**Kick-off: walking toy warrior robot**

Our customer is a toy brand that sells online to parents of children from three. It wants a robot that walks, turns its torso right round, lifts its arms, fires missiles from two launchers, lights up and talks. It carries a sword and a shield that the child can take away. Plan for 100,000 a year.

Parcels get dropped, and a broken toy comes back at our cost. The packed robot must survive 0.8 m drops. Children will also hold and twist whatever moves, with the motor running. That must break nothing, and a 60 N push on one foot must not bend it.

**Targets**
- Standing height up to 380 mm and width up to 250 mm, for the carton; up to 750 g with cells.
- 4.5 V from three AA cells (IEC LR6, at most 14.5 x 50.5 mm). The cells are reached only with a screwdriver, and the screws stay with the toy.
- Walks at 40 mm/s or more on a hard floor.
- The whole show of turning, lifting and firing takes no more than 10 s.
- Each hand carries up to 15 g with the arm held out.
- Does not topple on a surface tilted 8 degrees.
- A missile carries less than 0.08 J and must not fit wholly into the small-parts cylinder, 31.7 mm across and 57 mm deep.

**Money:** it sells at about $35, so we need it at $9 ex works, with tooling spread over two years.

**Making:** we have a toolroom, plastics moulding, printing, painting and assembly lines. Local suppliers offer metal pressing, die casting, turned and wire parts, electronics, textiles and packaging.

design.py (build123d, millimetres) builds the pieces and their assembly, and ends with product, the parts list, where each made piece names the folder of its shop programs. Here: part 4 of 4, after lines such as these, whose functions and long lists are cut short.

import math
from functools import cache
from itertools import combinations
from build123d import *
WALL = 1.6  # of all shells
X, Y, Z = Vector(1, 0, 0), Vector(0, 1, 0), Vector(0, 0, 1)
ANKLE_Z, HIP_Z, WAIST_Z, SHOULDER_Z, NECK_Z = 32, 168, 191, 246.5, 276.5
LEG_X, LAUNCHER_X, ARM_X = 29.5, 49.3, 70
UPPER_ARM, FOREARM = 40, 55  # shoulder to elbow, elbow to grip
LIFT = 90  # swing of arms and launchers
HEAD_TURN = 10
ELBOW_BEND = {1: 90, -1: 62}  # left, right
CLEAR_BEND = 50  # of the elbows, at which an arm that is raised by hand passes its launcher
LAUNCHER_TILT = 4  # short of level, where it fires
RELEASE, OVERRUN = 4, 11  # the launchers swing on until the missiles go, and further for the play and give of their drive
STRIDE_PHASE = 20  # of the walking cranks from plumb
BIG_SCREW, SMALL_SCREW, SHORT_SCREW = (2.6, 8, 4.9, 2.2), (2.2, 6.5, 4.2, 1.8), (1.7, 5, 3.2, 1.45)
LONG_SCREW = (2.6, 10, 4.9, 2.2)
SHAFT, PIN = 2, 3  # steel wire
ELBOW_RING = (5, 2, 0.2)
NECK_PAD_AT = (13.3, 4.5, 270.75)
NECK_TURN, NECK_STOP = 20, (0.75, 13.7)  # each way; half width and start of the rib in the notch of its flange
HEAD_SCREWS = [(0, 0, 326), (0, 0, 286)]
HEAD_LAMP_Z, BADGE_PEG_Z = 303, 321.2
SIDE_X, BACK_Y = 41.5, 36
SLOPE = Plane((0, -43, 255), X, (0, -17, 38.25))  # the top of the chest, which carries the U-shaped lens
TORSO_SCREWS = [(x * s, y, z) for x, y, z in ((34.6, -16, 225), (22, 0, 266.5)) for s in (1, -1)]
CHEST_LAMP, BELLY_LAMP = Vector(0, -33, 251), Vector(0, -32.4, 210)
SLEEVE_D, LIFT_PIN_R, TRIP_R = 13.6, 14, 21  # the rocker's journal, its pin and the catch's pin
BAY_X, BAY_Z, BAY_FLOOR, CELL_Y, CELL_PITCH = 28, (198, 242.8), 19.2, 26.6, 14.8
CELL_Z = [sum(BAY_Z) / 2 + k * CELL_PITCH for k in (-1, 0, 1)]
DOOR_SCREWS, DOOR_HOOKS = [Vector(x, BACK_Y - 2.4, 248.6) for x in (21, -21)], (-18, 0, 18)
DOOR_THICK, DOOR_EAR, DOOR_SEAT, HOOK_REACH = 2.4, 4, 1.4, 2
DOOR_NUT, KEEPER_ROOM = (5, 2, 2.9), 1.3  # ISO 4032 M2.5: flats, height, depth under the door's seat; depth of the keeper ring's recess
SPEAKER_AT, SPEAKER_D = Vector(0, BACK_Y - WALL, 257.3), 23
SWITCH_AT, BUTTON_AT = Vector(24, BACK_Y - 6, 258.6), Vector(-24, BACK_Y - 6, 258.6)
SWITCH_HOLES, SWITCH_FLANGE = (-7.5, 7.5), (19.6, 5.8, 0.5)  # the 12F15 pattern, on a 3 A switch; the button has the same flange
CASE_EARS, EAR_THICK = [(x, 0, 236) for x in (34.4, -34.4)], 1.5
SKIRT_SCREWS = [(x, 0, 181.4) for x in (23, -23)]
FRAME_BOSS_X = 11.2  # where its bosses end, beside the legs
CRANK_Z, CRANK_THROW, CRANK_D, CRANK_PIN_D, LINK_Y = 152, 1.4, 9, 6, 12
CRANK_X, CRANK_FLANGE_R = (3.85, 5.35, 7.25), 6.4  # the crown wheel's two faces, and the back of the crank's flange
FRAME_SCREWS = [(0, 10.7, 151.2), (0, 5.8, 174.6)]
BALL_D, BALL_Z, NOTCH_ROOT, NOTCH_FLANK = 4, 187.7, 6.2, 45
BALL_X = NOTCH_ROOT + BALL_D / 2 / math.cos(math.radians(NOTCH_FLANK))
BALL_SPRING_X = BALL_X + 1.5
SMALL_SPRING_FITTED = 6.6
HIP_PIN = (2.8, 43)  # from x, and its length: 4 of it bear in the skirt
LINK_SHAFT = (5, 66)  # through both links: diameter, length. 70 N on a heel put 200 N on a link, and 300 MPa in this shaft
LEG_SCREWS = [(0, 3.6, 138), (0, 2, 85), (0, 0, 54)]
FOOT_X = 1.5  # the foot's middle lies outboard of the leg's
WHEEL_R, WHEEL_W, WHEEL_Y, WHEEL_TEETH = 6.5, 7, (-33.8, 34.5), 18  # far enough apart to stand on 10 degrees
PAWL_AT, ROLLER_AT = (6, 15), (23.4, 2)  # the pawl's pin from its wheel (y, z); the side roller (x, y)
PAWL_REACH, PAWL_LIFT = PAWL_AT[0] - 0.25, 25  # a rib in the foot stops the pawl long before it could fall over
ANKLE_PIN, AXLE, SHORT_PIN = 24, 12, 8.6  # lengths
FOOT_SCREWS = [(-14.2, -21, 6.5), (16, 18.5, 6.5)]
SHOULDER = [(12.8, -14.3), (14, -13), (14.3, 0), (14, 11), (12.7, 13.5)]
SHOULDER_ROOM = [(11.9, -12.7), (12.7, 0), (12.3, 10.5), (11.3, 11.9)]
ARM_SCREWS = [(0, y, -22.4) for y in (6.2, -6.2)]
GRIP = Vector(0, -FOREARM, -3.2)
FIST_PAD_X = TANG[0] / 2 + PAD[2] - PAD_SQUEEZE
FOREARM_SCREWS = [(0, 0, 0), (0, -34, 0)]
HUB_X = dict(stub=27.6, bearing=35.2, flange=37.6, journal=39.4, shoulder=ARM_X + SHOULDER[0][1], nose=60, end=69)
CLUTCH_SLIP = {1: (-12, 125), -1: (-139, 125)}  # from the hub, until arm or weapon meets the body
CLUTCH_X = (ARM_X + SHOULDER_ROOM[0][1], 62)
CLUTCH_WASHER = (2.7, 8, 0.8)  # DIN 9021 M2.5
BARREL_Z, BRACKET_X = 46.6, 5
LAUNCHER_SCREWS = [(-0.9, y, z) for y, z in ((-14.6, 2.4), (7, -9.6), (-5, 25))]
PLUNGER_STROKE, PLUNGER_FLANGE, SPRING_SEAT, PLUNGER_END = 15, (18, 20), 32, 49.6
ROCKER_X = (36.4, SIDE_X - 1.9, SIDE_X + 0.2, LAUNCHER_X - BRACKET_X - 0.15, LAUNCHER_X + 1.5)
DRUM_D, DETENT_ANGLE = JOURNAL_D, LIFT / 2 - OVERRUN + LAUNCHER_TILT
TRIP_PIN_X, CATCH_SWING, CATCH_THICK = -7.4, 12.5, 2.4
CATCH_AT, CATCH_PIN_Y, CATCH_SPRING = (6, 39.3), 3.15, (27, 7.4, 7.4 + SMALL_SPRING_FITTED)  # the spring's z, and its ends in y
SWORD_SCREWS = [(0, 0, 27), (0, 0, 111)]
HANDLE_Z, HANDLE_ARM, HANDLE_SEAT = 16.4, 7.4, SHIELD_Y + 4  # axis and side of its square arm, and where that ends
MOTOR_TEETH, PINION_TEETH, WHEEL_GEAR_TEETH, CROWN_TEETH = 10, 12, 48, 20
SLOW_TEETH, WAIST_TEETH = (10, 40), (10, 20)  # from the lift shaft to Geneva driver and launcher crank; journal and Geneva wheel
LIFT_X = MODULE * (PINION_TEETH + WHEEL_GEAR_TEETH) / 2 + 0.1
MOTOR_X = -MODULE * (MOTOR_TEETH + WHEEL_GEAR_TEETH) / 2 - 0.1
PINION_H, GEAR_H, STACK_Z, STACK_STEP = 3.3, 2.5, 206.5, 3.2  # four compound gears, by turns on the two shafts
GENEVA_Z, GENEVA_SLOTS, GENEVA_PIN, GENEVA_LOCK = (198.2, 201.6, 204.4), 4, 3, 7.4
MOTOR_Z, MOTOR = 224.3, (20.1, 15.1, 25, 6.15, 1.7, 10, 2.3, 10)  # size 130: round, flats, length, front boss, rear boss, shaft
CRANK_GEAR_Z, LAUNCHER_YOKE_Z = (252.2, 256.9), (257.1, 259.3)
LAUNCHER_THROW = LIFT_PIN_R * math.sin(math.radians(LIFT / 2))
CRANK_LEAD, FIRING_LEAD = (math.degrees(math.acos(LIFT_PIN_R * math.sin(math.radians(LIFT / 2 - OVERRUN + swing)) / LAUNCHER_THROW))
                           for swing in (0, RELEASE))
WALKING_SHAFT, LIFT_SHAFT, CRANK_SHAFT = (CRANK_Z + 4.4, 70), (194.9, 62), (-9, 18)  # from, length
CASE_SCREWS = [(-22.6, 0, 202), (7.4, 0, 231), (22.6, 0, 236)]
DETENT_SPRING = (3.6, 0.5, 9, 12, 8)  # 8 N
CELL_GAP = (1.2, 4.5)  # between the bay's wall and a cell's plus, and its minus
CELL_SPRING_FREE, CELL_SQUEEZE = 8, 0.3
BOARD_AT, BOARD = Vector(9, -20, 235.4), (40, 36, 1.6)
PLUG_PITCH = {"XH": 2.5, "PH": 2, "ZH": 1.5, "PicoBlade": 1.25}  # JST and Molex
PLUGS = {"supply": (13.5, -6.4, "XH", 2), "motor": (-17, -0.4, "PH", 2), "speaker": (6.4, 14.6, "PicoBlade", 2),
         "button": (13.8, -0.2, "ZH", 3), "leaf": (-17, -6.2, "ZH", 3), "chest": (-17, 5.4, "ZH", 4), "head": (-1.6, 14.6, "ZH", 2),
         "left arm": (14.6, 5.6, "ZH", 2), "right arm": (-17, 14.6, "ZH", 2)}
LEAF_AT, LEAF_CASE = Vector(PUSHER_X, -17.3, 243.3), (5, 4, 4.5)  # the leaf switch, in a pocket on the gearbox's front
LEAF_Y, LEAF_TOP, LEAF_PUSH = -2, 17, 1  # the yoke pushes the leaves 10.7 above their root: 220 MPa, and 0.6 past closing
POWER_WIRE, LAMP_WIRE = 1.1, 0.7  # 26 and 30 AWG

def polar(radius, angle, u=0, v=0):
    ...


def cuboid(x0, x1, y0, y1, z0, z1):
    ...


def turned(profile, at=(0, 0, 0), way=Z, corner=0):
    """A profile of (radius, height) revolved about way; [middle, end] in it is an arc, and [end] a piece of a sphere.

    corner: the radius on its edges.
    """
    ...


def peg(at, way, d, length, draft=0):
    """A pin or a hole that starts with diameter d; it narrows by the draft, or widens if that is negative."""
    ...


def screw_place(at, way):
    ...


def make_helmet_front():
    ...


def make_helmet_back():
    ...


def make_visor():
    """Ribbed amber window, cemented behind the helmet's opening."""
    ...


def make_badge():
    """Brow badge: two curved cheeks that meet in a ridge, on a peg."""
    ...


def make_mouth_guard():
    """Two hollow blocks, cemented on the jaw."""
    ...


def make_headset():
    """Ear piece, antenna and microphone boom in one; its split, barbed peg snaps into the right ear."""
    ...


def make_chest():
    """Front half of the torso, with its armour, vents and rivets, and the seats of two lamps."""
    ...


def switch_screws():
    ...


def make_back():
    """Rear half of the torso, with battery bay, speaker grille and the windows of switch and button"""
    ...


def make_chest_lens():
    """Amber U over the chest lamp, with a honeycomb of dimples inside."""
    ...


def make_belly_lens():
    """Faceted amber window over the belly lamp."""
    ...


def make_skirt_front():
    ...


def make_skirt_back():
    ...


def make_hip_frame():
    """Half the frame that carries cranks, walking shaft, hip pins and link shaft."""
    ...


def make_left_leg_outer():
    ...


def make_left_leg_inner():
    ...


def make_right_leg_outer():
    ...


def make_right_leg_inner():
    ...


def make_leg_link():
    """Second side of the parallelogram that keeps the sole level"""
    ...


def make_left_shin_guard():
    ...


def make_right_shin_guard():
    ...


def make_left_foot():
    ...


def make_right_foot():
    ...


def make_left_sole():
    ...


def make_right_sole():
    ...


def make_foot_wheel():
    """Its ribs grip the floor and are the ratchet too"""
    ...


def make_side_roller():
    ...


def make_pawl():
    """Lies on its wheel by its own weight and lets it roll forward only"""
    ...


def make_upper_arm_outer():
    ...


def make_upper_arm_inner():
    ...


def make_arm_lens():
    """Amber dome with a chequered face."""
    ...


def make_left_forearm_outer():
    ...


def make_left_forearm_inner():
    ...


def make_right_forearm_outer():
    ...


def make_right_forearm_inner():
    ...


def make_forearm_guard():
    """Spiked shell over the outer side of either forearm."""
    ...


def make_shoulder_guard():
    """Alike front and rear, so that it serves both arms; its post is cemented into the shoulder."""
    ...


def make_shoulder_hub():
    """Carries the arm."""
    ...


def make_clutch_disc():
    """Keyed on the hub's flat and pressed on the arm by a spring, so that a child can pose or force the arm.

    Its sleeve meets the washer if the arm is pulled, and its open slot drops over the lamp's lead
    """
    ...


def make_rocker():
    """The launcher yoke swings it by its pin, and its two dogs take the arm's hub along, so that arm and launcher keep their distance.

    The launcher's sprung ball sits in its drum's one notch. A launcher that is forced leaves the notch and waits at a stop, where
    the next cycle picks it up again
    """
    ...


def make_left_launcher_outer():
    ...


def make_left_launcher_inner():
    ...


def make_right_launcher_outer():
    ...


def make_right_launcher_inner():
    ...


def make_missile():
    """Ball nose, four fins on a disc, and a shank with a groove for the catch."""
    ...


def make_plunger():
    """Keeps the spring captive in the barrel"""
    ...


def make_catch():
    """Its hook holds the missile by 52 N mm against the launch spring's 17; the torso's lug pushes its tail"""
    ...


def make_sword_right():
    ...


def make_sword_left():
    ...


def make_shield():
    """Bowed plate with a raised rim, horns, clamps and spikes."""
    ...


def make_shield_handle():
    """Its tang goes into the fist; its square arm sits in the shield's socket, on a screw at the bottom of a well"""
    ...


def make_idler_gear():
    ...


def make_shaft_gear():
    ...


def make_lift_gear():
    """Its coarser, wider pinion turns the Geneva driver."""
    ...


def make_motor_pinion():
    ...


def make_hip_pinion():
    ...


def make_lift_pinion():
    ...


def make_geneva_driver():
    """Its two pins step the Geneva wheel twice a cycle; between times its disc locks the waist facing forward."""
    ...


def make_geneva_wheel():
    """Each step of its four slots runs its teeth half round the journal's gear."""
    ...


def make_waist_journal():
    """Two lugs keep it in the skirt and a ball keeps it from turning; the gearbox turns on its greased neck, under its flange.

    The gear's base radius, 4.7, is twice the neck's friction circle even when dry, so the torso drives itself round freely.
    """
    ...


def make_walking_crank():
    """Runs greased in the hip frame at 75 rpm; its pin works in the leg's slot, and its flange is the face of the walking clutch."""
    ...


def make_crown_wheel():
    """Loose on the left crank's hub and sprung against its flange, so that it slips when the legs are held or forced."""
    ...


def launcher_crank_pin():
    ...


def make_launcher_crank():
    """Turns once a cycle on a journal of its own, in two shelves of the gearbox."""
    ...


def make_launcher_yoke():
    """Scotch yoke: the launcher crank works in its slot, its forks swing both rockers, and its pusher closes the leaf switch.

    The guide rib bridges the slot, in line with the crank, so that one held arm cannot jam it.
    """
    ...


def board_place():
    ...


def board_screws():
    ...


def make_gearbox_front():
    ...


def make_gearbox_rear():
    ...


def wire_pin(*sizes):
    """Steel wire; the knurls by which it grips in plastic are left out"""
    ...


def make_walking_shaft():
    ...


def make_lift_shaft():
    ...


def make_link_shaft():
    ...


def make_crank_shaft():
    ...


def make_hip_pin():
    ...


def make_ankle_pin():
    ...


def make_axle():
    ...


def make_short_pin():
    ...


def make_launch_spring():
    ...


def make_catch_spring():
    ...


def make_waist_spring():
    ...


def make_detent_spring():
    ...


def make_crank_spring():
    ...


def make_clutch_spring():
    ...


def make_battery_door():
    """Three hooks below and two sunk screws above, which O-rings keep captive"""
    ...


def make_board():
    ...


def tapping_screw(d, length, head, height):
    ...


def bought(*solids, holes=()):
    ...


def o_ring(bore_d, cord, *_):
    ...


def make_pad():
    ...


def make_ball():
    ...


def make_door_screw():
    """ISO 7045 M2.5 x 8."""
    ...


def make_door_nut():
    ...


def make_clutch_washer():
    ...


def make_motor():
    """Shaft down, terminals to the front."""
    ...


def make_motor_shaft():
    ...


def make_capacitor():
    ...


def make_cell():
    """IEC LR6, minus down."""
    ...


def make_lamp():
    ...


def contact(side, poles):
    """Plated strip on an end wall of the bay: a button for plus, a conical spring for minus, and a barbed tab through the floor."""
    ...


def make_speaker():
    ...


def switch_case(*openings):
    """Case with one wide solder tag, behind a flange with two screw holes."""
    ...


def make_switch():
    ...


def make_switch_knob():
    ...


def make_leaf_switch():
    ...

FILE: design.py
def make_leaves():
    """The launcher yoke's pusher closes them as the launchers fire."""
    root = LEAF_CASE[2]
    return bought(cuboid(-1.5, 1.5, LEAF_Y - 0.7, LEAF_Y, root, root + 0.3),
                  *(cuboid(-1.5, 1.5, y - 0.15, y, root, LEAF_TOP) for y in (LEAF_Y, LEAF_Y - 0.55)))


def make_button():
    return switch_case(peg((0, 0, -3.5), Z, 5, 2.5), peg((0, 0, -2), Z, 3.7, 3))


def make_button_cap():
    return bought(turned([(2.4, -2.5), (2.4, -1), (1.8, -1), (1.8, 2), (2.5, 2), (2.5, 7.4), (2, 8)]))


# ---------------------------------------------------------------- Places in the pose


def crank_angle(side):
    return STRIDE_PHASE + 180 * (side < 0)


def crank_pin(side):
    return Vector(side * (FRAME_BOSS_X + 2), *polar(CRANK_THROW, crank_angle(side) - 90, 0, CRANK_Z))


def hip_angle(side):
    return math.degrees(math.atan2(crank_pin(side).Y, HIP_Z - crank_pin(side).Z))


def leg_place(side):
    return Pos(side * LEG_X, 0, HIP_Z) * Rot(hip_angle(side), 0, 0) * Pos(0, 0, -HIP_Z)


def foot_place(side):
    return Pos((leg_place(side) * Pos(0, 0, ANKLE_Z)).position - Z * ANKLE_Z)


def turned_about(side):
    return Rot(0, 0, 180 * (side < 0))


def arm_place(side):
    return Pos(side * ARM_X, 0, SHOULDER_Z) * turned_about(side)


def forearm_place(side):
    return Pos(side * ARM_X, 0, SHOULDER_Z - UPPER_ARM) * Rot(90 - ELBOW_BEND[side], 0, 0)


def launcher_place(side):
    return Pos(side * LAUNCHER_X, 0, SHOULDER_Z) * Rot(-LAUNCHER_TILT, 0, 0)


def barrel_place(side):
    return launcher_place(side) * Pos(0, 0, BARREL_Z)


def detent_place(side):
    return launcher_place(side) * Rot(DETENT_ANGLE, 0, 0)


def along(at, way):
    """Stands a part that is drawn along z at a point, pointing along way."""
    return Plane(at, z_dir=way).location


def pin_place(side, x, y, z):
    """A pin that starts at x on the left side and points outboard, or its mirror image."""
    return along((side * x, y, z), X * side)


def cell_place(k):
    side = (1, -1, 1)[k]
    return along((-side * (BAY_X - CELL_GAP[1]), CELL_Y, CELL_Z[k]), X * side)


def point(place, *at):
    return (place * Pos(*at)).position


if __name__ == "__main__":
    sides, head = (1, -1), Rot(0, 0, HEAD_TURN)
    big_screw, small_screw, short_screw = tapping_screw(*BIG_SCREW), tapping_screw(*SMALL_SCREW), tapping_screw(*SHORT_SCREW)
    lamp, pad, axle, short_pin, crank = make_lamp(), make_pad(), make_axle(), make_short_pin(), make_walking_crank()
    hub = {s: Pos(0, 0, SHOULDER_Z) * Rot(LIFT / 2 - OVERRUN, 0, 0) * turned_about(s) for s in sides}
    crank_place = {s: Pos(0, 0, CRANK_Z) * Rot(crank_angle(s), 0, 0) * turned_about(s) for s in sides}
    wheels = [(s, y) for s in sides for y in WHEEL_Y]
    stack = lambda k: Pos(LIFT_X * (k % 2 == 0), 0, STACK_Z + k * STACK_STEP)
    launcher_yoke = Pos(0, launcher_crank_pin().Y, 0)
    motor, sword, shield = Pos(MOTOR_X, 0, MOTOR_Z), forearm_place(-1) * Pos(GRIP), forearm_place(1) * Pos(GRIP)
    switch, button = Plane(SWITCH_AT, X, Y).location, Plane(BUTTON_AT, X, Y).location
    half_screws = lambda place, s, places: [place * screw_place((s * x, y, z), X * s) for x, y, z in places]
    arm_outer, arm_inner, arm_lens = make_upper_arm_outer(), make_upper_arm_inner(), make_arm_lens()
    pauldron, vambrace, shoulder_hub, disc = make_shoulder_guard(), make_forearm_guard(), make_shoulder_hub(), make_clutch_disc()
    frame, link, wheel, pawl, roller = make_hip_frame(), make_leg_link(), make_foot_wheel(), make_pawl(), make_side_roller()

    idler, missile, plunger, catch = make_idler_gear(), make_missile(), make_plunger(), make_catch()
    assembly = Compound(children=[
        make_skirt_front(),  # Skirt front-1
        make_skirt_back(),  # Skirt back-1
        *[turned_about(s) * frame for s in sides],  # Hip frame
        make_waist_journal(),  # Waist journal-1
        Pos(BALL_X, 0, BALL_Z) * make_ball(),  # Waist ball-1
        along((BALL_SPRING_X, 0, BALL_Z), X) * make_waist_spring(),  # Waist spring-1
        *[crank_place[s] * crank for s in sides],  # Walking crank
        Pos(0, 0, CRANK_Z) * make_crown_wheel(),  # Crown wheel-1
        along((-CRANK_X[1], 0, CRANK_Z), X) * make_crank_spring(),  # Crank spring-1
        along((CRANK_SHAFT[0], 0, CRANK_Z), X) * make_crank_shaft(),  # Crank shaft-1
        *[pin_place(s, HIP_PIN[0], 0, HIP_Z) * make_hip_pin() for s in sides],  # Hip pin
        along((-LINK_SHAFT[1] / 2, LINK_Y, HIP_Z), X) * make_link_shaft(),  # Link shaft-1
        *[screw_place(at, -Y) * big_screw for at in SKIRT_SCREWS],  # Skirt screw
        *[turned_about(s) * screw_place(at, X) * big_screw for s in sides for at in FRAME_SCREWS],  # Frame screw
        leg_place(1) * make_left_leg_outer(),  # Left leg outer-1
        leg_place(1) * make_left_leg_inner(),  # Left leg inner-1
        leg_place(-1) * make_right_leg_outer(),  # Right leg outer-1
        leg_place(-1) * make_right_leg_inner(),  # Right leg inner-1
        leg_place(1) * make_left_shin_guard(),  # Left shin guard-1
        leg_place(-1) * make_right_shin_guard(),  # Right shin guard-1
        *[place * big_screw for s in sides for place in half_screws(leg_place(s), s, LEG_SCREWS)],  # Leg screw
        *[Pos(s * LEG_X, LINK_Y, HIP_Z) * Rot(hip_angle(s), 0, 0) * link for s in sides],  # Leg link
        foot_place(1) * make_left_foot(),  # Left foot-1
        foot_place(-1) * make_right_foot(),  # Right foot-1
        foot_place(1) * make_left_sole(),  # Left sole-1
        foot_place(-1) * make_right_sole(),  # Right sole-1
        *[foot_place(s) * pin_place(s, -ANKLE_PIN / 2, y, ANKLE_Z) * make_ankle_pin() for s in sides for y in (0, LINK_Y)],  # Ankle pin
        *[foot_place(s) * Pos(s * FOOT_X, y, WHEEL_R) * wheel for s, y in wheels],  # Foot wheel
        *[foot_place(s) * Pos(s * FOOT_X, y + PAWL_AT[0], PAWL_AT[1]) * pawl for s, y in wheels],  # Pawl
        *[foot_place(s) * Pos(s * ROLLER_AT[0], ROLLER_AT[1], WHEEL_R) * roller for s in sides],  # Side roller
        *[foot_place(s) * pin_place(s, FOOT_X - AXLE / 2, y, WHEEL_R) * axle for s, y in wheels],  # Wheel axle
        *[foot_place(s) * pin_place(s, FOOT_X - AXLE / 2, y + PAWL_AT[0], PAWL_AT[1]) * axle for s, y in wheels],  # Pawl pin
        *[foot_place(s) * pin_place(s, ROLLER_AT[0] - SHORT_PIN / 2, ROLLER_AT[1], WHEEL_R) * short_pin for s in sides],  # Roller axle
        *[foot_place(s) * screw_place((s * x, y, z), Z) * big_screw for s in sides for x, y, z in FOOT_SCREWS],  # Sole screw
        make_back(),  # Back-1
        make_chest(),  # Chest-1
        SLOPE.location * make_chest_lens(),  # Chest lens-1
        make_belly_lens(),  # Belly lens-1
        *[screw_place(at, -Y) * big_screw for at in TORSO_SCREWS],  # Torso screw
        make_gearbox_rear(),  # Gearbox rear-1
        make_gearbox_front(),  # Gearbox front-1
        *[screw_place(at, Y) * big_screw for at in CASE_SCREWS],  # Gearbox screw
        *[along((x, -EAR_THICK, z), -Y) * tapping_screw(*LONG_SCREW) for x, _, z in CASE_EARS],  # Mounting screw
        motor * make_motor(),  # Motor-1
        motor * make_motor_shaft(),  # Motor shaft-1
        motor * Pos(0, -MOTOR[1] / 2, MOTOR[2] - 4.6) * make_capacitor(),  # Motor capacitor-1
        motor * Pos(0, 0, -5.7) * make_motor_pinion(),  # Motor pinion-1
        *[stack(k) * idler for k in (3, 2)],  # Idler gear
        stack(1) * make_shaft_gear(),  # Shaft gear-1
        stack(0) * make_lift_gear(),  # Lift gear-1
        Pos(0, 0, WALKING_SHAFT[0]) * make_walking_shaft(),  # Walking shaft-1
        Pos(0, 0, WALKING_SHAFT[0]) * make_hip_pinion(),  # Hip pinion-1
        Pos(LIFT_X, 0, LIFT_SHAFT[0]) * make_lift_shaft(),  # Lift shaft-1
        make_geneva_driver(),  # Geneva driver-1
        Pos(LIFT_X, 0, 0) * make_geneva_wheel(),  # Geneva wheel-1
        Pos(LIFT_X, 0, CRANK_GEAR_Z[0]) * make_lift_pinion(),  # Lift pinion-1
        make_launcher_crank(),  # Launcher crank-1
        launcher_yoke * make_launcher_yoke(),  # Launcher yoke-1
        board_place() * make_board(),  # Board-1
        *[along(at, -Y) * small_screw for at in board_screws()],  # Board screw
        make_battery_door(),  # Battery door-1
        *[along(at, Y) * make_door_screw() for at in DOOR_SCREWS],  # Door screw
        *[Plane(at - Y * (DOOR_SEAT + DOOR_NUT[2]), X, -Y).location * make_door_nut() for at in DOOR_SCREWS],  # Door nut
        *[along(at - Y * (DOOR_SEAT + KEEPER_ROOM / 2), Y) * o_ring(2, 1) for at in DOOR_SCREWS],  # Keeper ring
        *[cell_place(k) * make_cell() for k in range(3)],  # Cell
        contact(-1, {0: False}),  # Minus contact-1
        contact(1, {0: True, 1: False}),  # Lower bridge contact-1
        contact(-1, {1: True, 2: False}),  # Upper bridge contact-1
        contact(1, {2: True}),  # Plus contact-1
        along(SPEAKER_AT, -Y) * make_speaker(),  # Speaker-1
        switch * make_switch(),  # Main switch-1
        switch * make_switch_knob(),  # Switch knob-1
        button * make_button(),  # Start button-1
        button * make_button_cap(),  # Button cap-1
        *[along(at - Y * SWITCH_FLANGE[2], -Y) * short_screw for at in switch_screws()],  # Switch screw
        Pos(LEAF_AT) * make_leaf_switch(),  # Leaf switch-1
        Pos(LEAF_AT) * make_leaves(),  # Switch leaves-1
        along(CHEST_LAMP, -Y) * lamp,  # Lamp-1
        along(BELLY_LAMP + Y, -Y) * lamp,  # Lamp-2
        head * Pos(0, 0, HEAD_LAMP_Z - 2.5) * lamp,  # Lamp-3
        *[arm_place(s) * along((SHOULDER_ROOM[-1][1] - 1.3, 0, 0), X) * lamp for s in sides],  # Lamp
        *[Pos(s * NECK_PAD_AT[0], *NECK_PAD_AT[1:]) * pad for s in sides],  # Neck pad
        head * make_helmet_front(),  # Helmet front-1
        head * make_helmet_back(),  # Helmet back-1
        head * make_visor(),  # Visor-1
        head * make_badge(),  # Badge-1
        head * make_mouth_guard(),  # Mouth guard-1
        head * make_headset(),  # Headset-1
        *[head * screw_place(at, -Y) * big_screw for at in HEAD_SCREWS],  # Helmet screw
        *[hub[s] * shoulder_hub for s in sides],  # Shoulder hub
        *[hub[s] * disc for s in sides],  # Clutch disc
        *[hub[s] * along((CLUTCH_X[1], 0, 0), X) * make_clutch_spring() for s in sides],  # Clutch spring
        *[hub[s] * along((HUB_X["end"], 0, 0), X) * make_clutch_washer() for s in sides],  # Clutch washer
        *[hub[s] * along((HUB_X["end"] + CLUTCH_WASHER[2], 0, 0), X) * small_screw for s in sides],  # Clutch screw
        *[arm_place(s) * arm_outer for s in sides],  # Upper arm outer
        *[arm_place(s) * arm_inner for s in sides],  # Upper arm inner
        *[arm_place(s) * Pos(SHOULDER[-1][1], 0, 0) * arm_lens for s in sides],  # Arm lens
        *[arm_place(s) * pauldron for s in sides],  # Shoulder guard
        *[arm_place(s) * screw_place(at, X) * small_screw for s in sides for at in ARM_SCREWS],  # Arm screw
        *[forearm_place(s) * pin_place(s, ELBOW_RING[1] / 2 + 0.25, 0, 0) * o_ring(*ELBOW_RING) for s in sides],  # Elbow ring
        *[forearm_place(s) * Plane(GRIP + (s * FIST_PAD_X, 0, -0.85), Z, -X * s).location * pad for s in sides],  # Fist pad
        forearm_place(1) * make_left_forearm_outer(),  # Left forearm outer-1
        forearm_place(1) * make_left_forearm_inner(),  # Left forearm inner-1
        forearm_place(-1) * make_right_forearm_outer(),  # Right forearm outer-1
        forearm_place(-1) * make_right_forearm_inner(),  # Right forearm inner-1
        *[forearm_place(s) * Rot(0, 180 * (s < 0), 0) * vambrace for s in sides],  # Forearm guard
        *[place * big_screw for s in sides for place in half_screws(forearm_place(s), s, FOREARM_SCREWS)],  # Forearm screw
        launcher_place(1) * make_left_launcher_outer(),  # Left launcher outer-1
        launcher_place(1) * make_left_launcher_inner(),  # Left launcher inner-1
        launcher_place(-1) * make_right_launcher_outer(),  # Right launcher outer-1
        launcher_place(-1) * make_right_launcher_inner(),  # Right launcher inner-1
        *[place * small_screw for s in sides for place in half_screws(launcher_place(s), s, LAUNCHER_SCREWS)],  # Launcher screw
        *[hub[s] * make_rocker() for s in sides],  # Rocker
        *[detent_place(s) * Pos(0, 0, BALL_X) * make_ball() for s in sides],  # Detent ball
        *[detent_place(s) * Pos(0, 0, BALL_SPRING_X) * make_detent_spring() for s in sides],  # Detent spring
        *[launcher_place(s) * pin_place(s, -4, *CATCH_AT) * wire_pin(SHAFT, 8) for s in sides],  # Catch pivot
        *[launcher_place(s) * pin_place(s, TRIP_PIN_X, CATCH_PIN_Y, TRIP_R) * short_pin for s in sides],  # Trip pin
        *[launcher_place(s) * catch for s in sides],  # Catch
        *[launcher_place(s) * along((0, CATCH_SPRING[1], CATCH_SPRING[0]), Y) * make_catch_spring() for s in sides],  # Catch spring
        *[barrel_place(s) * plunger for s in sides],  # Plunger
        *[barrel_place(s) * along((0, PLUNGER_FLANGE[1], 0), Y) * make_launch_spring() for s in sides],  # Launch spring
        *[barrel_place(s) * missile for s in sides],  # Missile
        sword * make_sword_right(),  # Sword right-1
        sword * make_sword_left(),  # Sword left-1
        *[sword * screw_place(at, -X) * short_screw for at in SWORD_SCREWS],  # Sword screw
        shield * make_shield(),  # Shield-1
        shield * make_shield_handle(),  # Shield handle-1
        shield * screw_place((0, HANDLE_SEAT, HANDLE_Z), -Y) * small_screw,  # Shield screw-1
    ])

    # ------------------------------------------------------------ Pieces
    made = {
        ("ABS", "#2d66a8 plastic"): ["Skirt front", "Skirt back", "Chest", "Back", "Battery door", "Left shin guard", "Right shin guard",
                                     "Shoulder guard", "Forearm guard"],
        ("ABS", "#1d2442 plastic"): ["Helmet front", "Helmet back", "Upper arm outer", "Upper arm inner", "Left foot", "Right foot",
                                     *(f"{s} {part} {half}" for s in ("Left", "Right") for part in ("leg", "forearm", "launcher")
                                       for half in ("outer", "inner"))],
        ("ABS", "#141416 plastic"): ["Hip frame", "Leg link", "Left sole", "Right sole", "Gearbox front", "Gearbox rear"],
        ("ABS", "#c9853a plastic"): ["Badge", "Mouth guard"],
        ("PS", "#7a4308 plastic"): ["Visor", "Chest lens", "Belly lens", "Arm lens"],
        ("PP", "#8c8f98 plastic"): ["Headset", "Missile", "Sword right", "Sword left", "Shield", "Shield handle"],
        ("acetal (POM)", "white plastic"): ["Crown wheel", "Motor pinion", "Idler gear", "Geneva wheel", "Launcher crank", "Launcher yoke",
                                            "Shoulder hub", "Clutch disc", "Catch", "Plunger", "Pawl"],
        # Teeth and pins that a forced limb loads
        ("PA6-GF30", "white plastic"): ["Waist journal", "Walking crank", "Hip pinion", "Shaft gear", "Lift gear", "Lift pinion",
                                        "Geneva driver"],
        ("PA6-GF30", "#1d2442 plastic"): ["Rocker"],
        ("acetal (POM)", "black plastic"): ["Foot wheel", "Side roller"],
        ("cold-heading steel C10C", "steel"): ["Walking shaft", "Lift shaft", "Link shaft", "Crank shaft", "Hip pin", "Ankle pin",
                                               "Wheel axle", "Pawl pin", "Roller axle", "Trip pin"],
        ("spring steel", "steel"): ["Launch spring", "Catch spring", "Waist spring", "Detent spring", "Clutch spring", "Crank spring"],
        ("FR4", "green"): ["Board"],
    }
    standard = {
        "TAPPING 2.6x8": ["Skirt screw", "Frame screw", "Leg screw", "Sole screw", "Torso screw", "Gearbox screw", "Helmet screw",
                          "Forearm screw"],
        "TAPPING 2.2x6.5": ["Board screw", "Clutch screw", "Arm screw", "Launcher screw", "Shield screw"],
        "TAPPING 1.7x5": ["Sword screw", "Switch screw"], "TAPPING 2.6x10": ["Mounting screw"],
        "ISO7045 M2.5x8": ["Door screw"], "ISO4032 M2.5": ["Door nut"],
        "ORING 2x1": ["Keeper ring"], "ORING 5x2": ["Elbow ring"],
        "BALL 4": ["Waist ball", "Detent ball"], "ISO2338 2x8": ["Catch pivot"], "CELL AA": ["Cell"], "LED 5": ["Lamp"],
    }
    unit = lambda name, material, finish, grams, **more: {"bought": name, "material": material, "finish": finish, "grams": grams, **more}
    motor_name, switch_name = "130 DC motor 4.5 V 0.35 A 9600 rpm, knurled shaft", "slide switch with flange, 6 V 3 A"
    button_name, leaf_name = "push button switch with flange, 12 V 50 mA", "leaf switch 12 V 0.1 A"
    shared = {"Wheel axle": "axle", "Pawl pin": "axle", "Roller axle": "short_pin", "Trip pin": "short_pin"}
    pieces = {name: {"folder": shared.get(name, name.lower().replace(" ", "_")), "material": material, "finish": finish}
              for (material, finish), names in made.items() for name in names}
    pieces |= {name: {"bought": size} for size, names in standard.items() for name in names}
    cell_spring = f"spring ({CELL_SPRING_FREE} mm free, 1.6 N/mm)"
    pieces |= {f"{name} contact": unit(f"AA battery contact with {kind}, nickel plated", "spring steel", "nickel", 0.7, flexible=True)
               for name, kind in (("Minus", cell_spring), ("Plus", "button"), ("Lower bridge", f"left {cell_spring} and button"),
                                  ("Upper bridge", f"right {cell_spring} and button"))}
    pieces |= {name: unit("self-adhesive foam pad 8 x 5 x 3", "foam", "black rubber", 0.02) for name in ("Neck pad", "Fist pad")}
    pieces |= {"Motor": unit(motor_name, "steel", "zinc steel", 16), "Motor shaft": unit(motor_name, "steel", "steel", 0.9),
               "Motor capacitor": unit("disc capacitor 100 nF 50 V", "ceramic", "orange plastic", 0.2),
               "Clutch washer": unit("large washer DIN 9021 M2.5, 2.7 x 8 x 0.8", "steel", "zinc steel", 0.28),
               "Speaker": unit("speaker 23 mm 32 ohm 0.5 W", "steel", "zinc steel", 4),
               "Main switch": unit(switch_name, "steel", "zinc steel", 0.8), "Switch knob": unit(switch_name, "PA6", "black plastic", 0.1),
               "Start button": unit(button_name, "steel", "zinc steel", 0.8), "Button cap": unit(button_name, "PA6", "black plastic", 0.1),
               "Leaf switch": unit(leaf_name, "PA6", "white plastic", 0.15),
               "Switch leaves": unit(leaf_name, "phosphor bronze", "brass", 0.06, flexible=True)}

    # ------------------------------------------------------------ Bodies, joints and their drive
    copies = lambda name, *numbers: [f"{name}-{n}" for n in numbers]
    each = lambda n, *names: [f"{name}-{n}" for name in names]
    hinge = lambda name, on, at, axis, moves=None, **more: {"name": name, "type": "hinge", "on": on, "moves": moves or name, "at": at,
                                                            "axis": axis, **more}
    slide = lambda name, on, at, axis, travel, **more: {"name": name, "type": "slide", "on": on, "moves": name, "at": at, "axis": axis,
                                                        "range": travel, **more}
    slot = lambda first, second, at, axis, way: {"type": "slot", "between": [first, second], "at": at, "axis": axis, "along": way}
    mesh = lambda follows, drive, ratio, *between: {"follows": follows, "drive": drive, "ratio": ratio, "between": between}
    put = lambda names, way=None, travel=None, **more: {"put": names.split(", ") if isinstance(names, str) else names,
                                                        **({"from": way, "travel": travel} if way else {}), **more}
    group = lambda name, *steps: {"group": name, "steps": steps}
    stage, slow_stage = WHEEL_GEAR_TEETH / PINION_TEETH, SLOW_TEETH[1] / SLOW_TEETH[0]
    stride = math.degrees(math.asin(CRANK_THROW / (HIP_Z - CRANK_Z)))

    bodies = {
        "pelvis": [], "journal": ["Waist journal-1"], "waist ball": ["Waist ball-1"],
        "torso": [*each(1, "Back", "Chest", "Chest lens", "Belly lens", "Gearbox rear", "Gearbox front", "Motor", "Motor capacitor",
                        "Board", "Battery door", "Speaker", "Main switch", "Start button",
                        "Leaf switch", "Switch leaves", "Minus contact", "Plus contact", "Lower bridge contact", "Upper bridge contact"),
                  *(c for n in (1, 2) for c in each(n, "Door screw", "Door nut", "Keeper ring")),
                  *copies("Torso screw", 1, 2, 3, 4), *copies("Gearbox screw", 1, 2, 3),
                  *copies("Mounting screw", 1, 2), *copies("Board screw", 1, 2), *copies("Cell", 1, 2, 3), *copies("Lamp", 1, 2),
                  *copies("Switch screw", 1, 2, 3, 4), *copies("Neck pad", 1, 2)],
        "head": [*each(1, "Helmet front", "Helmet back", "Visor", "Badge", "Mouth guard", "Headset"),
                 *copies("Helmet screw", 1, 2), "Lamp-3"],
        "motor": each(1, "Motor shaft", "Motor pinion"), "first gear": ["Idler gear-1"], "second gear": ["Idler gear-2"],
        "walking shaft": each(1, "Walking shaft", "Shaft gear", "Hip pinion"),
        "lift shaft": each(1, "Lift shaft", "Lift gear", "Lift pinion"), "crown wheel": ["Crown wheel-1"],
        "walking crank": [*copies("Walking crank", 1, 2), "Crank shaft-1", "Crank spring-1"],
        "Geneva driver": ["Geneva driver-1"], "Geneva wheel": ["Geneva wheel-1"],
        "launcher crank": ["Launcher crank-1"], "launcher yoke": ["Launcher yoke-1"],
        "main switch": ["Switch knob-1"], "start button": ["Button cap-1"],
    }
    on_waist, on_lift = Vector(0, 0, STACK_Z), Vector(LIFT_X, 0, STACK_Z)
    joints = [
        hinge("waist clutch", "pelvis", Z * BALL_Z, Z, "journal", holds_by=["Waist ball-1", "Waist journal-1"]),
        hinge("waist", "journal", Z * WAIST_Z, Z, "torso"),
        hinge("neck", "torso", Z * NECK_Z, Z, "head", range=[-NECK_TURN - HEAD_TURN, NECK_TURN - HEAD_TURN],
              holds_by=["Neck pad-1", "Helmet back-1"]),
        hinge("cycle", "torso", on_waist, Z, "Geneva driver"), hinge("Geneva wheel", "torso", Vector(LIFT_X, 0, GENEVA_Z[1]), Z),
        hinge("lift shaft", "torso", on_lift, Z), hinge("walking shaft", "torso", on_waist, Z),
        hinge("second gear", "torso", on_lift + Z * 9, Z), hinge("first gear", "torso", on_waist + Z * 12, Z),
        hinge("motor", "torso", motor.position, Z), hinge("launcher crank", "torso", Z * CRANK_GEAR_Z[0], Z),
        hinge("crown wheel", "pelvis", Z * CRANK_Z, X),
        hinge("walking clutch", "crown wheel", (CRANK_X[1], 0, CRANK_Z), X, "walking crank", holds_by=["Crown wheel-1", "Walking crank-1"]),
        slide("waist ball", "pelvis", (BALL_X, 0, BALL_Z), X, [0, 1]),
        slide("launcher yoke", "torso", Z * LAUNCHER_YOKE_Z[0], Y, [s * LAUNCHER_THROW - launcher_crank_pin().Y for s in (-1, 1)]),
        slide("main switch", "torso", SWITCH_AT, X, [0, 3]), slide("start button", "torso", BUTTON_AT, Y, [-1, 0]),
    ]
    couples = [
        mesh("lift shaft", "cycle", -slow_stage, "Lift gear-1", "Geneva driver-1"),
        mesh("walking shaft", "lift shaft", -stage, "Shaft gear-1", "Lift gear-1"),
        mesh("second gear", "walking shaft", -stage, "Idler gear-2", "Shaft gear-1"),
        mesh("first gear", "second gear", -stage, "Idler gear-1", "Idler gear-2"),
        mesh("motor", "first gear", -WHEEL_GEAR_TEETH / MOTOR_TEETH, "Motor pinion-1", "Idler gear-1"),
        mesh("launcher crank", "lift shaft", -1 / slow_stage, "Launcher crank-1", "Lift pinion-1"),
        # While the torso turns, the crown wheel turns by the waist's angle too, as its pinion rides on the torso
        mesh("crown wheel", "walking shaft", -PINION_TEETH / CROWN_TEETH, "Crown wheel-1", "Hip pinion-1"),
        mesh("waist", "Geneva wheel", WAIST_TEETH[1] / WAIST_TEETH[0], "Waist journal-1", "Geneva wheel-1"),
    ]
    followers = [{"joint": "Geneva wheel", "between": ["Geneva wheel-1", "Geneva driver-1"], "pushed": True},
                 {"joint": "waist ball", "between": ["Waist ball-1", "Waist journal-1"], "toward": -1}]
    loops = [slot("launcher yoke", "launcher crank", launcher_crank_pin() + Z, Z, X)]
    joins = [[f"{a}-1", f"{b}-1", "press"] for a, b in (("Motor pinion", "Motor shaft"), ("Shaft gear", "Walking shaft"),
                                                        ("Hip pinion", "Walking shaft"), ("Lift gear", "Lift shaft"),
                                                        ("Lift pinion", "Lift shaft"))]
    joins += [[f"{name} contact-1", "Back-1", "snap"] for name in ("Minus", "Plus", "Lower bridge", "Upper bridge")]
    joins += [[f"{a}-1", f"{b}-1", "glue"] for a, b in (("Chest lens", "Chest"), ("Belly lens", "Chest"), ("Visor", "Helmet front"),
                                                       ("Badge", "Helmet front"), ("Mouth guard", "Helmet front"), ("Speaker", "Back"),
                                                       ("Lamp", "Chest"), ("Leaf switch", "Gearbox front"))]
    joins += [["Lamp-2", "Chest-1", "glue"], ["Lamp-3", "Helmet back-1", "glue"], ["Motor capacitor-1", "Motor-1", "solder"],
              ["Headset-1", "Helmet front-1", "snap"], ["Headset-1", "Helmet back-1", "snap"]]
    stops = [{"joint": "neck", "at": s * NECK_TURN - HEAD_TURN, "between": each(1, "Helmet back", "Back")} for s in sides]
    springs = [{"copy": "Waist spring-1", "from": ["pelvis", (BALL_SPRING_X + SMALL_SPRING_FITTED, 0, BALL_Z)],
                "to": ["waist ball", (BALL_SPRING_X, 0, BALL_Z)]},
               {"copy": "Crank spring-1", "from": ["walking crank", (-CRANK_X[1], 0, CRANK_Z)],
                "to": ["crown wheel", (CRANK_X[0], 0, CRANK_Z)]}]
    limb_steps, hip_steps, shoulder_steps = [], [], []
    firing, tilt = CRANK_LEAD - FIRING_LEAD, lambda place, way: point(place, *way) - place.position

    for n, s, name in ((1, 1, "Left"), (2, -1, "Right")):
        side, out, launcher, foot_at, forearm = name.lower(), X * s, launcher_place(s), foot_place(s), forearm_place(s)
        detent = detent_place(s)
        own = lambda *parts: [f"{name} {part}-1" for part in parts]
        pair, trio = (2 * n - 1, 2 * n), (3 * n - 2, 3 * n - 1, 3 * n)
        weapon, parts = ("shield", each(1, "Shield handle", "Shield", "Shield screw")) if s > 0 else ("sword",
                [*each(1, "Sword right", "Sword left"), *copies("Sword screw", 1, 2)])
        bodies |= {
            f"{side} leg": [*own("leg outer", "leg inner", "shin guard"), *copies("Leg screw", *trio)], f"{side} link": [f"Leg link-{n}"],
            f"{side} foot": [*own("foot", "sole"), f"Roller axle-{n}",
                             *(c for k in pair for c in each(k, "Ankle pin", "Wheel axle", "Pawl pin", "Sole screw"))],
                             f"{side} roller": [f"Side roller-{n}"],
            f"{side} hub": each(n, "Shoulder hub", "Clutch disc", "Clutch spring", "Clutch washer", "Clutch screw", "Rocker"),
            f"{side} upper arm": [*each(n, "Upper arm outer", "Upper arm inner", "Arm lens", "Shoulder guard", "Elbow ring"),
                                  *copies("Arm screw", *pair), f"Lamp-{n + 3}"],
            f"{side} forearm": [*own("forearm outer", "forearm inner"), *each(n, "Forearm guard", "Fist pad"),
                                *copies("Forearm screw", *pair)], weapon: parts,
            f"{side} launcher": [*own("launcher outer", "launcher inner"), *copies("Launcher screw", *trio),
                                 *each(n, "Detent spring", "Catch pivot", "Catch spring", "Launch spring")],
            f"{side} detent ball": [f"Detent ball-{n}"],
            f"{side} catch": each(n, "Catch", "Trip pin"), f"{side} plunger": [f"Plunger-{n}"], f"{side} missile": [f"Missile-{n}"],
        }
        swing, muzzle = [-stride - hip_angle(s), stride - hip_angle(s)], point(launcher, 0, -1, 0) - launcher.position
        joints += [
            hinge(f"{side} hip", "pelvis", (s * LEG_X, 0, HIP_Z), X, f"{side} leg", range=swing),
            hinge(f"{side} link", "pelvis", (s * LEG_X, LINK_Y, HIP_Z), X, range=swing),
            hinge(f"{side} ankle", f"{side} leg", point(foot_at, 0, 0, ANKLE_Z), X, f"{side} foot", range=[-swing[1], -swing[0]]),
            hinge(f"{side} roller", f"{side} foot", point(foot_at, s * ROLLER_AT[0], ROLLER_AT[1], WHEEL_R), X),
            hinge(f"{side} shoulder", "torso", (s * SIDE_X, 0, SHOULDER_Z), -X, f"{side} hub", range=[-OVERRUN, LIFT - OVERRUN]),
            hinge(f"{side} shoulder clutch", f"{side} hub", (s * CLUTCH_X[0], 0, SHOULDER_Z), -X, f"{side} upper arm", range=CLUTCH_SLIP[s],
                  after={f"{side} elbow": CLEAR_BEND - ELBOW_BEND[s]}, holds_by=each(n, "Clutch disc", "Upper arm inner")),
            slide(weapon, f"{side} forearm", point(forearm, *GRIP), tilt(forearm, Z), [0, 25], comes_out=True,
                  holds_by=[f"Fist pad-{n}", "Shield handle-1" if s > 0 else "Sword right-1"]),
            # The whole range is that of the raised arm: while it hangs, the shield meets the skirt short of straight
            hinge(f"{side} elbow", f"{side} upper arm", forearm.position, -X, f"{side} forearm", range=[-ELBOW_BEND[s], 90 - ELBOW_BEND[s]],
                  after={"cycle": CRANK_LEAD + 180}, holds_by=[f"Elbow ring-{n}", *own("forearm outer")]),
            hinge(f"{side} launcher", f"{side} hub", launcher.position, X, range=[OVERRUN - LIFT, OVERRUN],
                  holds_by=each(n, "Detent ball", "Rocker")),
            slide(f"{side} detent ball", f"{side} launcher", point(detent, 0, 0, BALL_X), tilt(detent, Z), [0, 1]),
            hinge(f"{side} catch", f"{side} launcher", point(launcher, 0, *CATCH_AT), X, range=[0, CATCH_SWING]),
            slide(f"{side} missile", f"{side} launcher", point(launcher, 0, -20, BARREL_Z), muzzle, [0, 45], comes_out=True,
                  after={"cycle": firing}),
            slide(f"{side} plunger", f"{side} launcher", point(launcher, 0, 10, BARREL_Z), muzzle, [0, PLUNGER_STROKE]),
        ]
        loops += [slot(f"{side} leg", "walking crank", crank_pin(s), X, (Z * HIP_Z - crank_pin(s) + X * crank_pin(s).X).normalized()),
                  {"between": [f"{side} link", f"{side} foot"], "at": point(foot_at, 0, LINK_Y, ANKLE_Z), "axis": X},
                  slot("launcher yoke", f"{side} hub", point(hub[s], ROCKER_X[0] + 1.4, 0, LIFT_PIN_R), X, Z)]
        followers += [{"joint": f"{side} catch", "between": [f"Trip pin-{n}", "Chest-1"], "toward": -1},
                      {"joint": f"{side} plunger", "between": each(n, "Plunger", "Missile"), "toward": 1},
                      {"joint": f"{side} detent ball", "between": each(n, "Detent ball", "Rocker"), "toward": -1}]
        springs += [{"copy": f"Launch spring-{n}", "from": [f"{side} launcher", point(launcher, 0, SPRING_SEAT, BARREL_Z)],
                     "to": [f"{side} plunger", point(launcher, 0, PLUNGER_FLANGE[1], BARREL_Z)]},
                    {"copy": f"Catch spring-{n}", "from": [f"{side} launcher", point(launcher, 0, CATCH_SPRING[2], CATCH_SPRING[0])],
                     "to": [f"{side} catch", point(launcher, 0, CATCH_SPRING[1], CATCH_SPRING[0])]},
                    {"copy": f"Detent spring-{n}", "from": [f"{side} launcher", point(detent, 0, 0, BALL_SPRING_X + DETENT_SPRING[2])],
                     "to": [f"{side} detent ball", point(detent, 0, 0, BALL_SPRING_X)]}]
        stops += [{"joint": f"{side} elbow", "at": at, "between": [*own("forearm outer"), f"Upper arm outer-{n}"]}
                  for at in (-ELBOW_BEND[s], 90 - ELBOW_BEND[s])]
        stops.append({"joint": f"{side} launcher", "at": OVERRUN - LIFT, "between": [*own("launcher inner"), "Chest-1"]})
        joins += [[f"Neck pad-{n}", "Back-1", "glue"], [f"Fist pad-{n}", *own("forearm outer"), "glue"],
                  [f"Hip pin-{n}", f"Hip frame-{n}", "press"], [*own("shin guard", "leg outer"), "glue"],
                  [f"Roller axle-{n}", *own("sole"), "press"], [f"Walking crank-{n}", "Crank shaft-1", "press"],
                  ["Link shaft-1", f"Hip frame-{n}", "press"], [f"Door nut-{n}", "Back-1", "press"],
                  [*each(n, "Arm lens", "Upper arm outer"), "glue"], [*each(n, "Shoulder guard", "Upper arm outer"), "glue"],
                  [f"Lamp-{n + 3}", f"Upper arm outer-{n}", "glue"],
                  [f"Forearm guard-{n}", *own("forearm outer"), "glue"], [*each(n, "Trip pin", "Catch"), "press"]]
        wheel_steps = []
        for k, y, end in zip(pair, WHEEL_Y, ("toe", "heel")):
            bodies |= {f"{side} {end} wheel": [f"Foot wheel-{k}"], f"{side} {end} pawl": [f"Pawl-{k}"]}
            joints += [hinge(f"{side} {end} wheel", f"{side} foot", point(foot_at, s * FOOT_X, y, WHEEL_R), X),
                       hinge(f"{side} {end} pawl", f"{side} foot", point(foot_at, s * FOOT_X, y + PAWL_AT[0], PAWL_AT[1]), X,
                             range=[-PAWL_LIFT, 1])]
            stops.append({"joint": f"{side} {end} pawl", "at": -PAWL_LIFT, "between": [f"Pawl-{k}", *own("foot")]})
            followers.append({"joint": f"{side} {end} pawl", "between": each(k, "Pawl", "Foot wheel"), "toward": 1})
            joins += [[f"Ankle pin-{k}", *own("foot"), "press"], [f"Wheel axle-{k}", *own("sole"), "press"],
                      [f"Pawl pin-{k}", *own("sole"), "press"]]
            wheel_steps += [put(f"Foot wheel-{k}", Z, 25), put(f"Wheel axle-{k}", out, 40), put(f"Pawl-{k}", Z, 15),
                            put(f"Pawl pin-{k}", out, 40)]

        limb_steps += [
            group(f"{side} sole", put(own("sole")), *wheel_steps, put(f"Side roller-{n}", Z, 20), put(f"Roller axle-{n}", out, 20)),
            group(f"{side} leg", put(own("leg inner")), put(f"Leg link-{n}", out, 30), put(own("leg outer"), out, 30),
                  put(copies("Leg screw", *trio), -out, 30), put(own("shin guard"), tilt(leg_place(s), -Y), 60),
                  put(own("foot"), -Z, 20), put(copies("Ankle pin", *pair), -out, 40), put(f"@{side} sole", -Z, 25),
                  put(copies("Sole screw", *pair), -Z, 15)),
            group(f"{side} catch", put(f"Catch-{n}"), put(f"Trip pin-{n}", -out, 12)),
            group(f"{side} plunger", put(f"Plunger-{n}"), put(f"Launch spring-{n}", -muzzle, 35)),
            group(f"{side} launcher", put(own("launcher inner")), put(f"Catch pivot-{n}", out, 15), put(f"@{side} catch", out, 15),
                  put(f"Catch spring-{n}", out, 12), put(f"@{side} plunger", out, 15),
                  put(f"Missile-{n}", out, 25), put(f"Rocker-{n}", -out, 15), put(f"Detent ball-{n}", out, 12),
                  put(f"Detent spring-{n}", out, 12), put(own("launcher outer"), out, 20), put(copies("Launcher screw", *trio), -out, 15)),
            group(f"{side} outer arm", put(f"Upper arm outer-{n}"), put(f"Lamp-{n + 3}", -out, 25), put(f"Arm lens-{n}", out, 15),
                  put(f"Shoulder guard-{n}", Z, 25), put(f"Elbow ring-{n}", -out, 10)),
            group(f"{side} outer forearm", put(own("forearm outer")), put(f"Fist pad-{n}", -out, 15)),
            # The lamp's lead is laid in the hub's groove first: launcher and inner arm pass over the bare lamp
            group(f"{side} arm", put(f"Shoulder hub-{n}"), put(f"@{side} launcher", out, 45), put(f"Upper arm inner-{n}", out, 30),
                  put(f"Clutch disc-{n}", out, 20), put(f"Clutch spring-{n}", out, 15),
                  put(f"Clutch washer-{n}", out, 10), put(f"Clutch screw-{n}", out, 15), put(f"@{side} outer arm", out, 45),
                  put(copies("Arm screw", *pair), -out, 50), put(own("forearm inner"), -out, 45),
                  put(f"@{side} outer forearm", out, 45), put(copies("Forearm screw", *pair), -out, 50),
                  put(f"Forearm guard-{n}", out, 45)),
        ]
        hip_steps += [put(f"Hip pin-{n}", out, 45), put(f"@{side} leg", out, 60)]
        shoulder_steps.append(put(f"@{side} arm", out, 45))

    ahead = point(head, 0, -1, 0)
    order = [
        *limb_steps,
        group("walking shaft", put("Walking shaft-1"), put("Shaft gear-1", Z, 55), put("Idler gear-1", Z, 50),
              put("Geneva driver-1", -Z, 60), put("Waist journal-1", -Z, 55), put("Hip pinion-1", -Z, 10)),
        group("lift shaft", put("Lift shaft-1"), put("Lift gear-1", -Z, 20), put("Geneva wheel-1", -Z, 15), put("Idler gear-2", Z, 50),
              put("Lift pinion-1", Z, 10)),
        group("motor", put("Motor-1, Motor shaft-1"), put("Motor pinion-1", -Z, 12), put("Motor capacitor-1", -Y, 10)),
        # Meshed in a nest, with the three timing holes to the front; the nest carries the train into the rear half
        group("gear train", put("@walking shaft"), put("@lift shaft", X, 30), put("@motor", -X, 25), put("Launcher crank-1", Z, 25),
              put("Launcher yoke-1", Z, 10)),
        group("cranks", put("Walking crank-1"), put("Crank shaft-1", -X, 20), put("Crown wheel-1", -X, 20), put("Crank spring-1", -X, 20),
              put("Walking crank-2", -X, 15)),
        group("head", put("Helmet front-1"), put("Visor-1", -ahead, 25), put("Badge-1", ahead, 12), put("Mouth guard-1", ahead, 10),
              put("Lamp-3", -ahead, 15), put("Helmet back-1", -ahead, 30),
              put(copies("Helmet screw", 1, 2), -ahead, 30), put("Headset-1", point(head, -1, 0, 0), 35)),
        group("chest", put("Chest-1"), put("Chest lens-1", SLOPE.z_dir, 20), put("Belly lens-1", -Y, 15), put(copies("Lamp", 1, 2), Y, 45)),
        group("back", put("Back-1"), put("Minus contact-1, Plus contact-1, Lower bridge contact-1, Upper bridge contact-1", Y, 25),
              put("Speaker-1", -Y, 40), put("Main switch-1, Switch knob-1", -Y, 45), put("Start button-1, Button cap-1", -Y, 45),
              put(copies("Switch screw", 1, 2, 3, 4), -Y, 40), put(copies("Door nut", 1, 2), -Y, 12),
              put(copies("Keeper ring", 1, 2), Y, 10), put(copies("Neck pad", 1, 2), -Y, 15)),
        group("sword", put("Sword right-1"), put("Sword left-1", X, 10), put(copies("Sword screw", 1, 2), X, 12)),
        group("shield", put("Shield-1"), put("Shield handle-1", Y, 10), put("Shield screw-1", Y, 25)),
        put("Gearbox rear-1"), put("@gear train", -Y, 35), put("Gearbox front-1", -Y, 40), put(copies("Gearbox screw", 1, 2, 3), -Y, 25),
        put("Board-1", -Y, 10), put(copies("Board screw", 1, 2), -Y, 12),
        put("Leaf switch-1, Switch leaves-1", -Y, 15),
        put("@cranks", -Z, 20), put("Hip frame-1", X, 25), put("Hip frame-2", -X, 25), put(copies("Frame screw", 1, 2), -X, 20),
        put(copies("Frame screw", 3, 4), X, 20), put("Link shaft-1", X, 70),
        *hip_steps, put("Skirt front-1", -Y, 50), put("Waist ball-1", path=[X, Y * 10]),
        put("Waist spring-1", Y, 10), put("Skirt back-1", Y, 50), put(copies("Skirt screw", 1, 2), Y, 40),
        *shoulder_steps, put("@back", Y, 50), put(copies("Mounting screw", 1, 2), -Y, 25), put("@head", -Y, 50), put("@chest", -Y, 70),
        put(copies("Torso screw", 1, 2, 3, 4), Y, 55),
        put(copies("Cell", 1, 2, 3), Y, 25),
        put("Battery door-1", path=[(0, 0.6, 2.4), Y * 15], turn={"at": (0, BACK_Y - WALL, BAY_Z[0] - 1.2), "axis": X, "angle": -15}),
        put(copies("Door screw", 1, 2), Y, 12),
        put("@sword", tilt(sword, Z), 30), put("@shield", Z, 30),
    ]

    # ------------------------------------------------------------ Wiring
    def wire(d, colour, *stations):
        """A wire through stations of (body, point) or a point of the torso; it leaves each toward the next."""
        stations = [s if isinstance(s[0], str) else ("torso", s) for s in map(tuple, stations)]
        points = [Vector(at) for _, at in stations]
        steps = [(b - a).normalized() for a, b in zip(points, points[1:])]
        ways = [(a + b).normalized() for a, b in zip(steps[:1] + steps, steps + steps[-1:])]
        return {"d": d, "finish": f"{colour} plastic", "through": [[body, at, way] for (body, _), at, way in zip(stations, points, ways)]}

    def plug(name, pin):
        """The last stations of a wire: into its plug on the board."""
        u, v, series, _ = PLUGS[name]
        return [point(board_place(), u + pin * PLUG_PITCH[series], v, BOARD[2] + height) for height in (6, 0)]

    over_gearbox = lambda x: [(x, 17, 263), (x, -15, 262.6), (x, -26, 256.6)]
    cables = [
        wire(POWER_WIRE, "red", (27.5, 16.2, CELL_Z[2] + 1.6), (29.6, 16.4, 239), (32.4, 20, 242), (32, 20.4, 251),
             SWITCH_AT + (3, -7.5, 0)),
        wire(POWER_WIRE, "red", SWITCH_AT - Y * 7.5, (18.4, 19.6, 260.6), *over_gearbox(14), (18, -33.6, 246), (21, -32.6, 233),
             *plug("supply", 0)),
        wire(POWER_WIRE, "black", (-27.5, 15.8, CELL_Z[0]), (-31.4, 12, 208), (-32.6, 2, 213), (-32, -11, 215), (-24, -20, 215.6),
             (8, -22, 215.4), (22, -24, 216.6), (25, -27.6, 222.6), (25.6, -31, 227), *plug("supply", 1)),
    ]
    for k, colour in enumerate(("red", "black")):
        step = 1 - 2 * k
        # The chest's two leads lie in loops, about 100 long, so that it is plugged in before it is shut
        loop = lambda inset: [(x + way * inset, y - inset, z) for x, y, z, way in (
            (-14, -32, 254, 1), (-27, -30, 249, 1), (-30, -28, 234, 1), (-25, -27.6, 223, 1), (-13, -29, 222, -1), (-1, -33, 229, -1),
            (-1, -35, 238, -1))]
        cables += [
            wire(POWER_WIRE, colour, (MOTOR_X - step * 3, -8.95, MOTOR_Z + 22.5), (MOTOR_X - step * 2, -18, MOTOR_Z + 21),
                 (-14 - step * 1.4, -27, 241), (-9.6 - step * 1.4, -31, 236), *plug("motor", k)),
            wire(LAMP_WIRE, "yellow", SPEAKER_AT + (10 + step * 0.5, -2.9, step * 2), (11.4 + step * 0.5, 24, 260.6),
                 *over_gearbox(11.4 + step * 0.5), (15 - step, -31.6, 252), *plug("speaker", k)),
            wire(LAMP_WIRE, "white", BUTTON_AT + (step * 2, -7.5, 0), (-21 + step, 21.4, 256.4 + step * 0.5), (-14 + step * 0.5, 20, 259.6),
                 (-2, 20 + step * 0.5, 264), *over_gearbox(8.8 + step * 0.5), (16 - step, -34, 243), (22.6 - step, -32, 236),
                 *plug("button", k)),
            wire(LAMP_WIRE, "green", LEAF_AT + (-step * 1.2, LEAF_Y - 0.1, -2.5), (-25 - step, -21, 235), (-13 - step, -30.4, 229.4),
                 *plug("leaf", k)),
            wire(LAMP_WIRE, colour, CHEST_LAMP + (-step * 1.2, 4, 0), (-4 - step, -26.4, 254.4), *loop(0.8 * k), *plug("chest", k)),
            wire(LAMP_WIRE, colour, BELLY_LAMP + (-step * 1.2, 5, 0), (-4 - step, -25, 214), (-13, -25 + step * 0.5, 219),
                 *loop(1.6 + 0.8 * k)[3::-1], (-7 - step, -35, 244), *plug("chest", 2 + k)),
            wire(LAMP_WIRE, colour, *(("head", point(head, *at))
                                      for at in ((step * 1.2, 0, HEAD_LAMP_Z - 6.5), (5.6, step * 0.5, 291), (6.4, step * 0.5, 284),
                                                 (5, step * 0.5, 275))),
                 (5.6 + step * 0.5, -6, 266), *over_gearbox(6 + step * 0.5)[1:], (8 - step, -31, 253), *plug("head", k)),
        ]
        for s, side in ((1, "left"), (-1, "right")):
            groove = [(f"{side} hub", point(hub[s], x, step * 0.4, -r))
                      for x, r in ((70, 4.7), (63, 4), (58, 3.3), (44, 3.4), (40, 4.3), (36.4, 6.4))]
            slack = (f"{side} upper arm", point(arm_place(s), 4.6, step * 1.6, -8.4))
            front = [(30, -31, 243 + step * 0.5)] if s > 0 else [(-24, -26.6, 250 + step * 0.5), (-12, -30.6, 250 + step * 0.5)]
            cables.append(wire(LAMP_WIRE, colour, (f"{side} upper arm", point(arm_place(s), SHOULDER_ROOM[-1][1] - 5.3, step * 1.2, 0)),
                               slack, *groove, (s * (36.4 + step * 0.4), -8, 240.4), (s * (35 + step * 0.4), -20, 244), *front,
                               *plug(f"{side} arm", k)))

    product = {
        "name": "Walking toy warrior robot",
        "yearly": 100000,
        "pieces": pieces, "bodies": bodies, "joins": joins, "joints": joints, "stops": stops, "loops": loops, "couples": couples,
        "followers": followers, "springs": springs, "order": order,
        "bends": [["Switch leaves-1", "Launcher yoke-1"]],
        "rolls": {"along": -Y, "wheels": [[name, parts[0]]
                                          for name, parts in bodies.items() if name.endswith(("toe wheel", "heel wheel", "roller"))]},
        # One rail: 4.5 V from three AA cells, 0.55 A running and 1.3 A stalled, through the main switch (the stop; 3 A), plug J1 and,
        # on the board, polarity guard Q4 and a 1.1 A resettable fuse.
        # Motor: MOSFET Q1 with flyback diode, and a fuse of its own that holds 0.5 A and trips on a stall, plug J2. Speaker: Q2, plug J3.
        # Start button and leaf switch: inputs of the voice chip, plugs J4 and J5.
        # Five lamps: Q3 and a resistor each, 16 mA; plugs J6 (chest), J7 (head), J8 and J9 (arms). No wire crosses the waist.
        # Each lead ends in a keyed plug that fits no socket of another kind; its housing is left out
        "cables": cables,
        # 0.8 mN m at 9600 rpm and 3.4 stalled, through 1229 : 1 at 60 %
        "drives": [{"joint": "cycle", "by": ["Motor-1", "Motor shaft-1"], "rated": 0.58, "peak": 2.5, "speed": 47}],
        "tools": [{"on": "Right forearm outer-1", "at": sword.position, "payload_kg": 0.01},
                  {"on": "Left forearm outer-1", "at": shield.position, "payload_kg": 0.015}],
        "show": [{"move": {"right elbow": 90 - ELBOW_BEND[-1], "neck": -HEAD_TURN}, "seconds": 0.8}, {"light": True, "seconds": 0.3},
                 {"move": {"cycle": 360 + firing, "walking clutch": 0, "roll": 415}, "seconds": 7.9, "steady": True},
                 {"move": {"left missile": 45, "right missile": 45}, "seconds": 0.3}],
        "spec": {"size": [220, None, 340], "grams": 650, "volts": 4.5},
    }
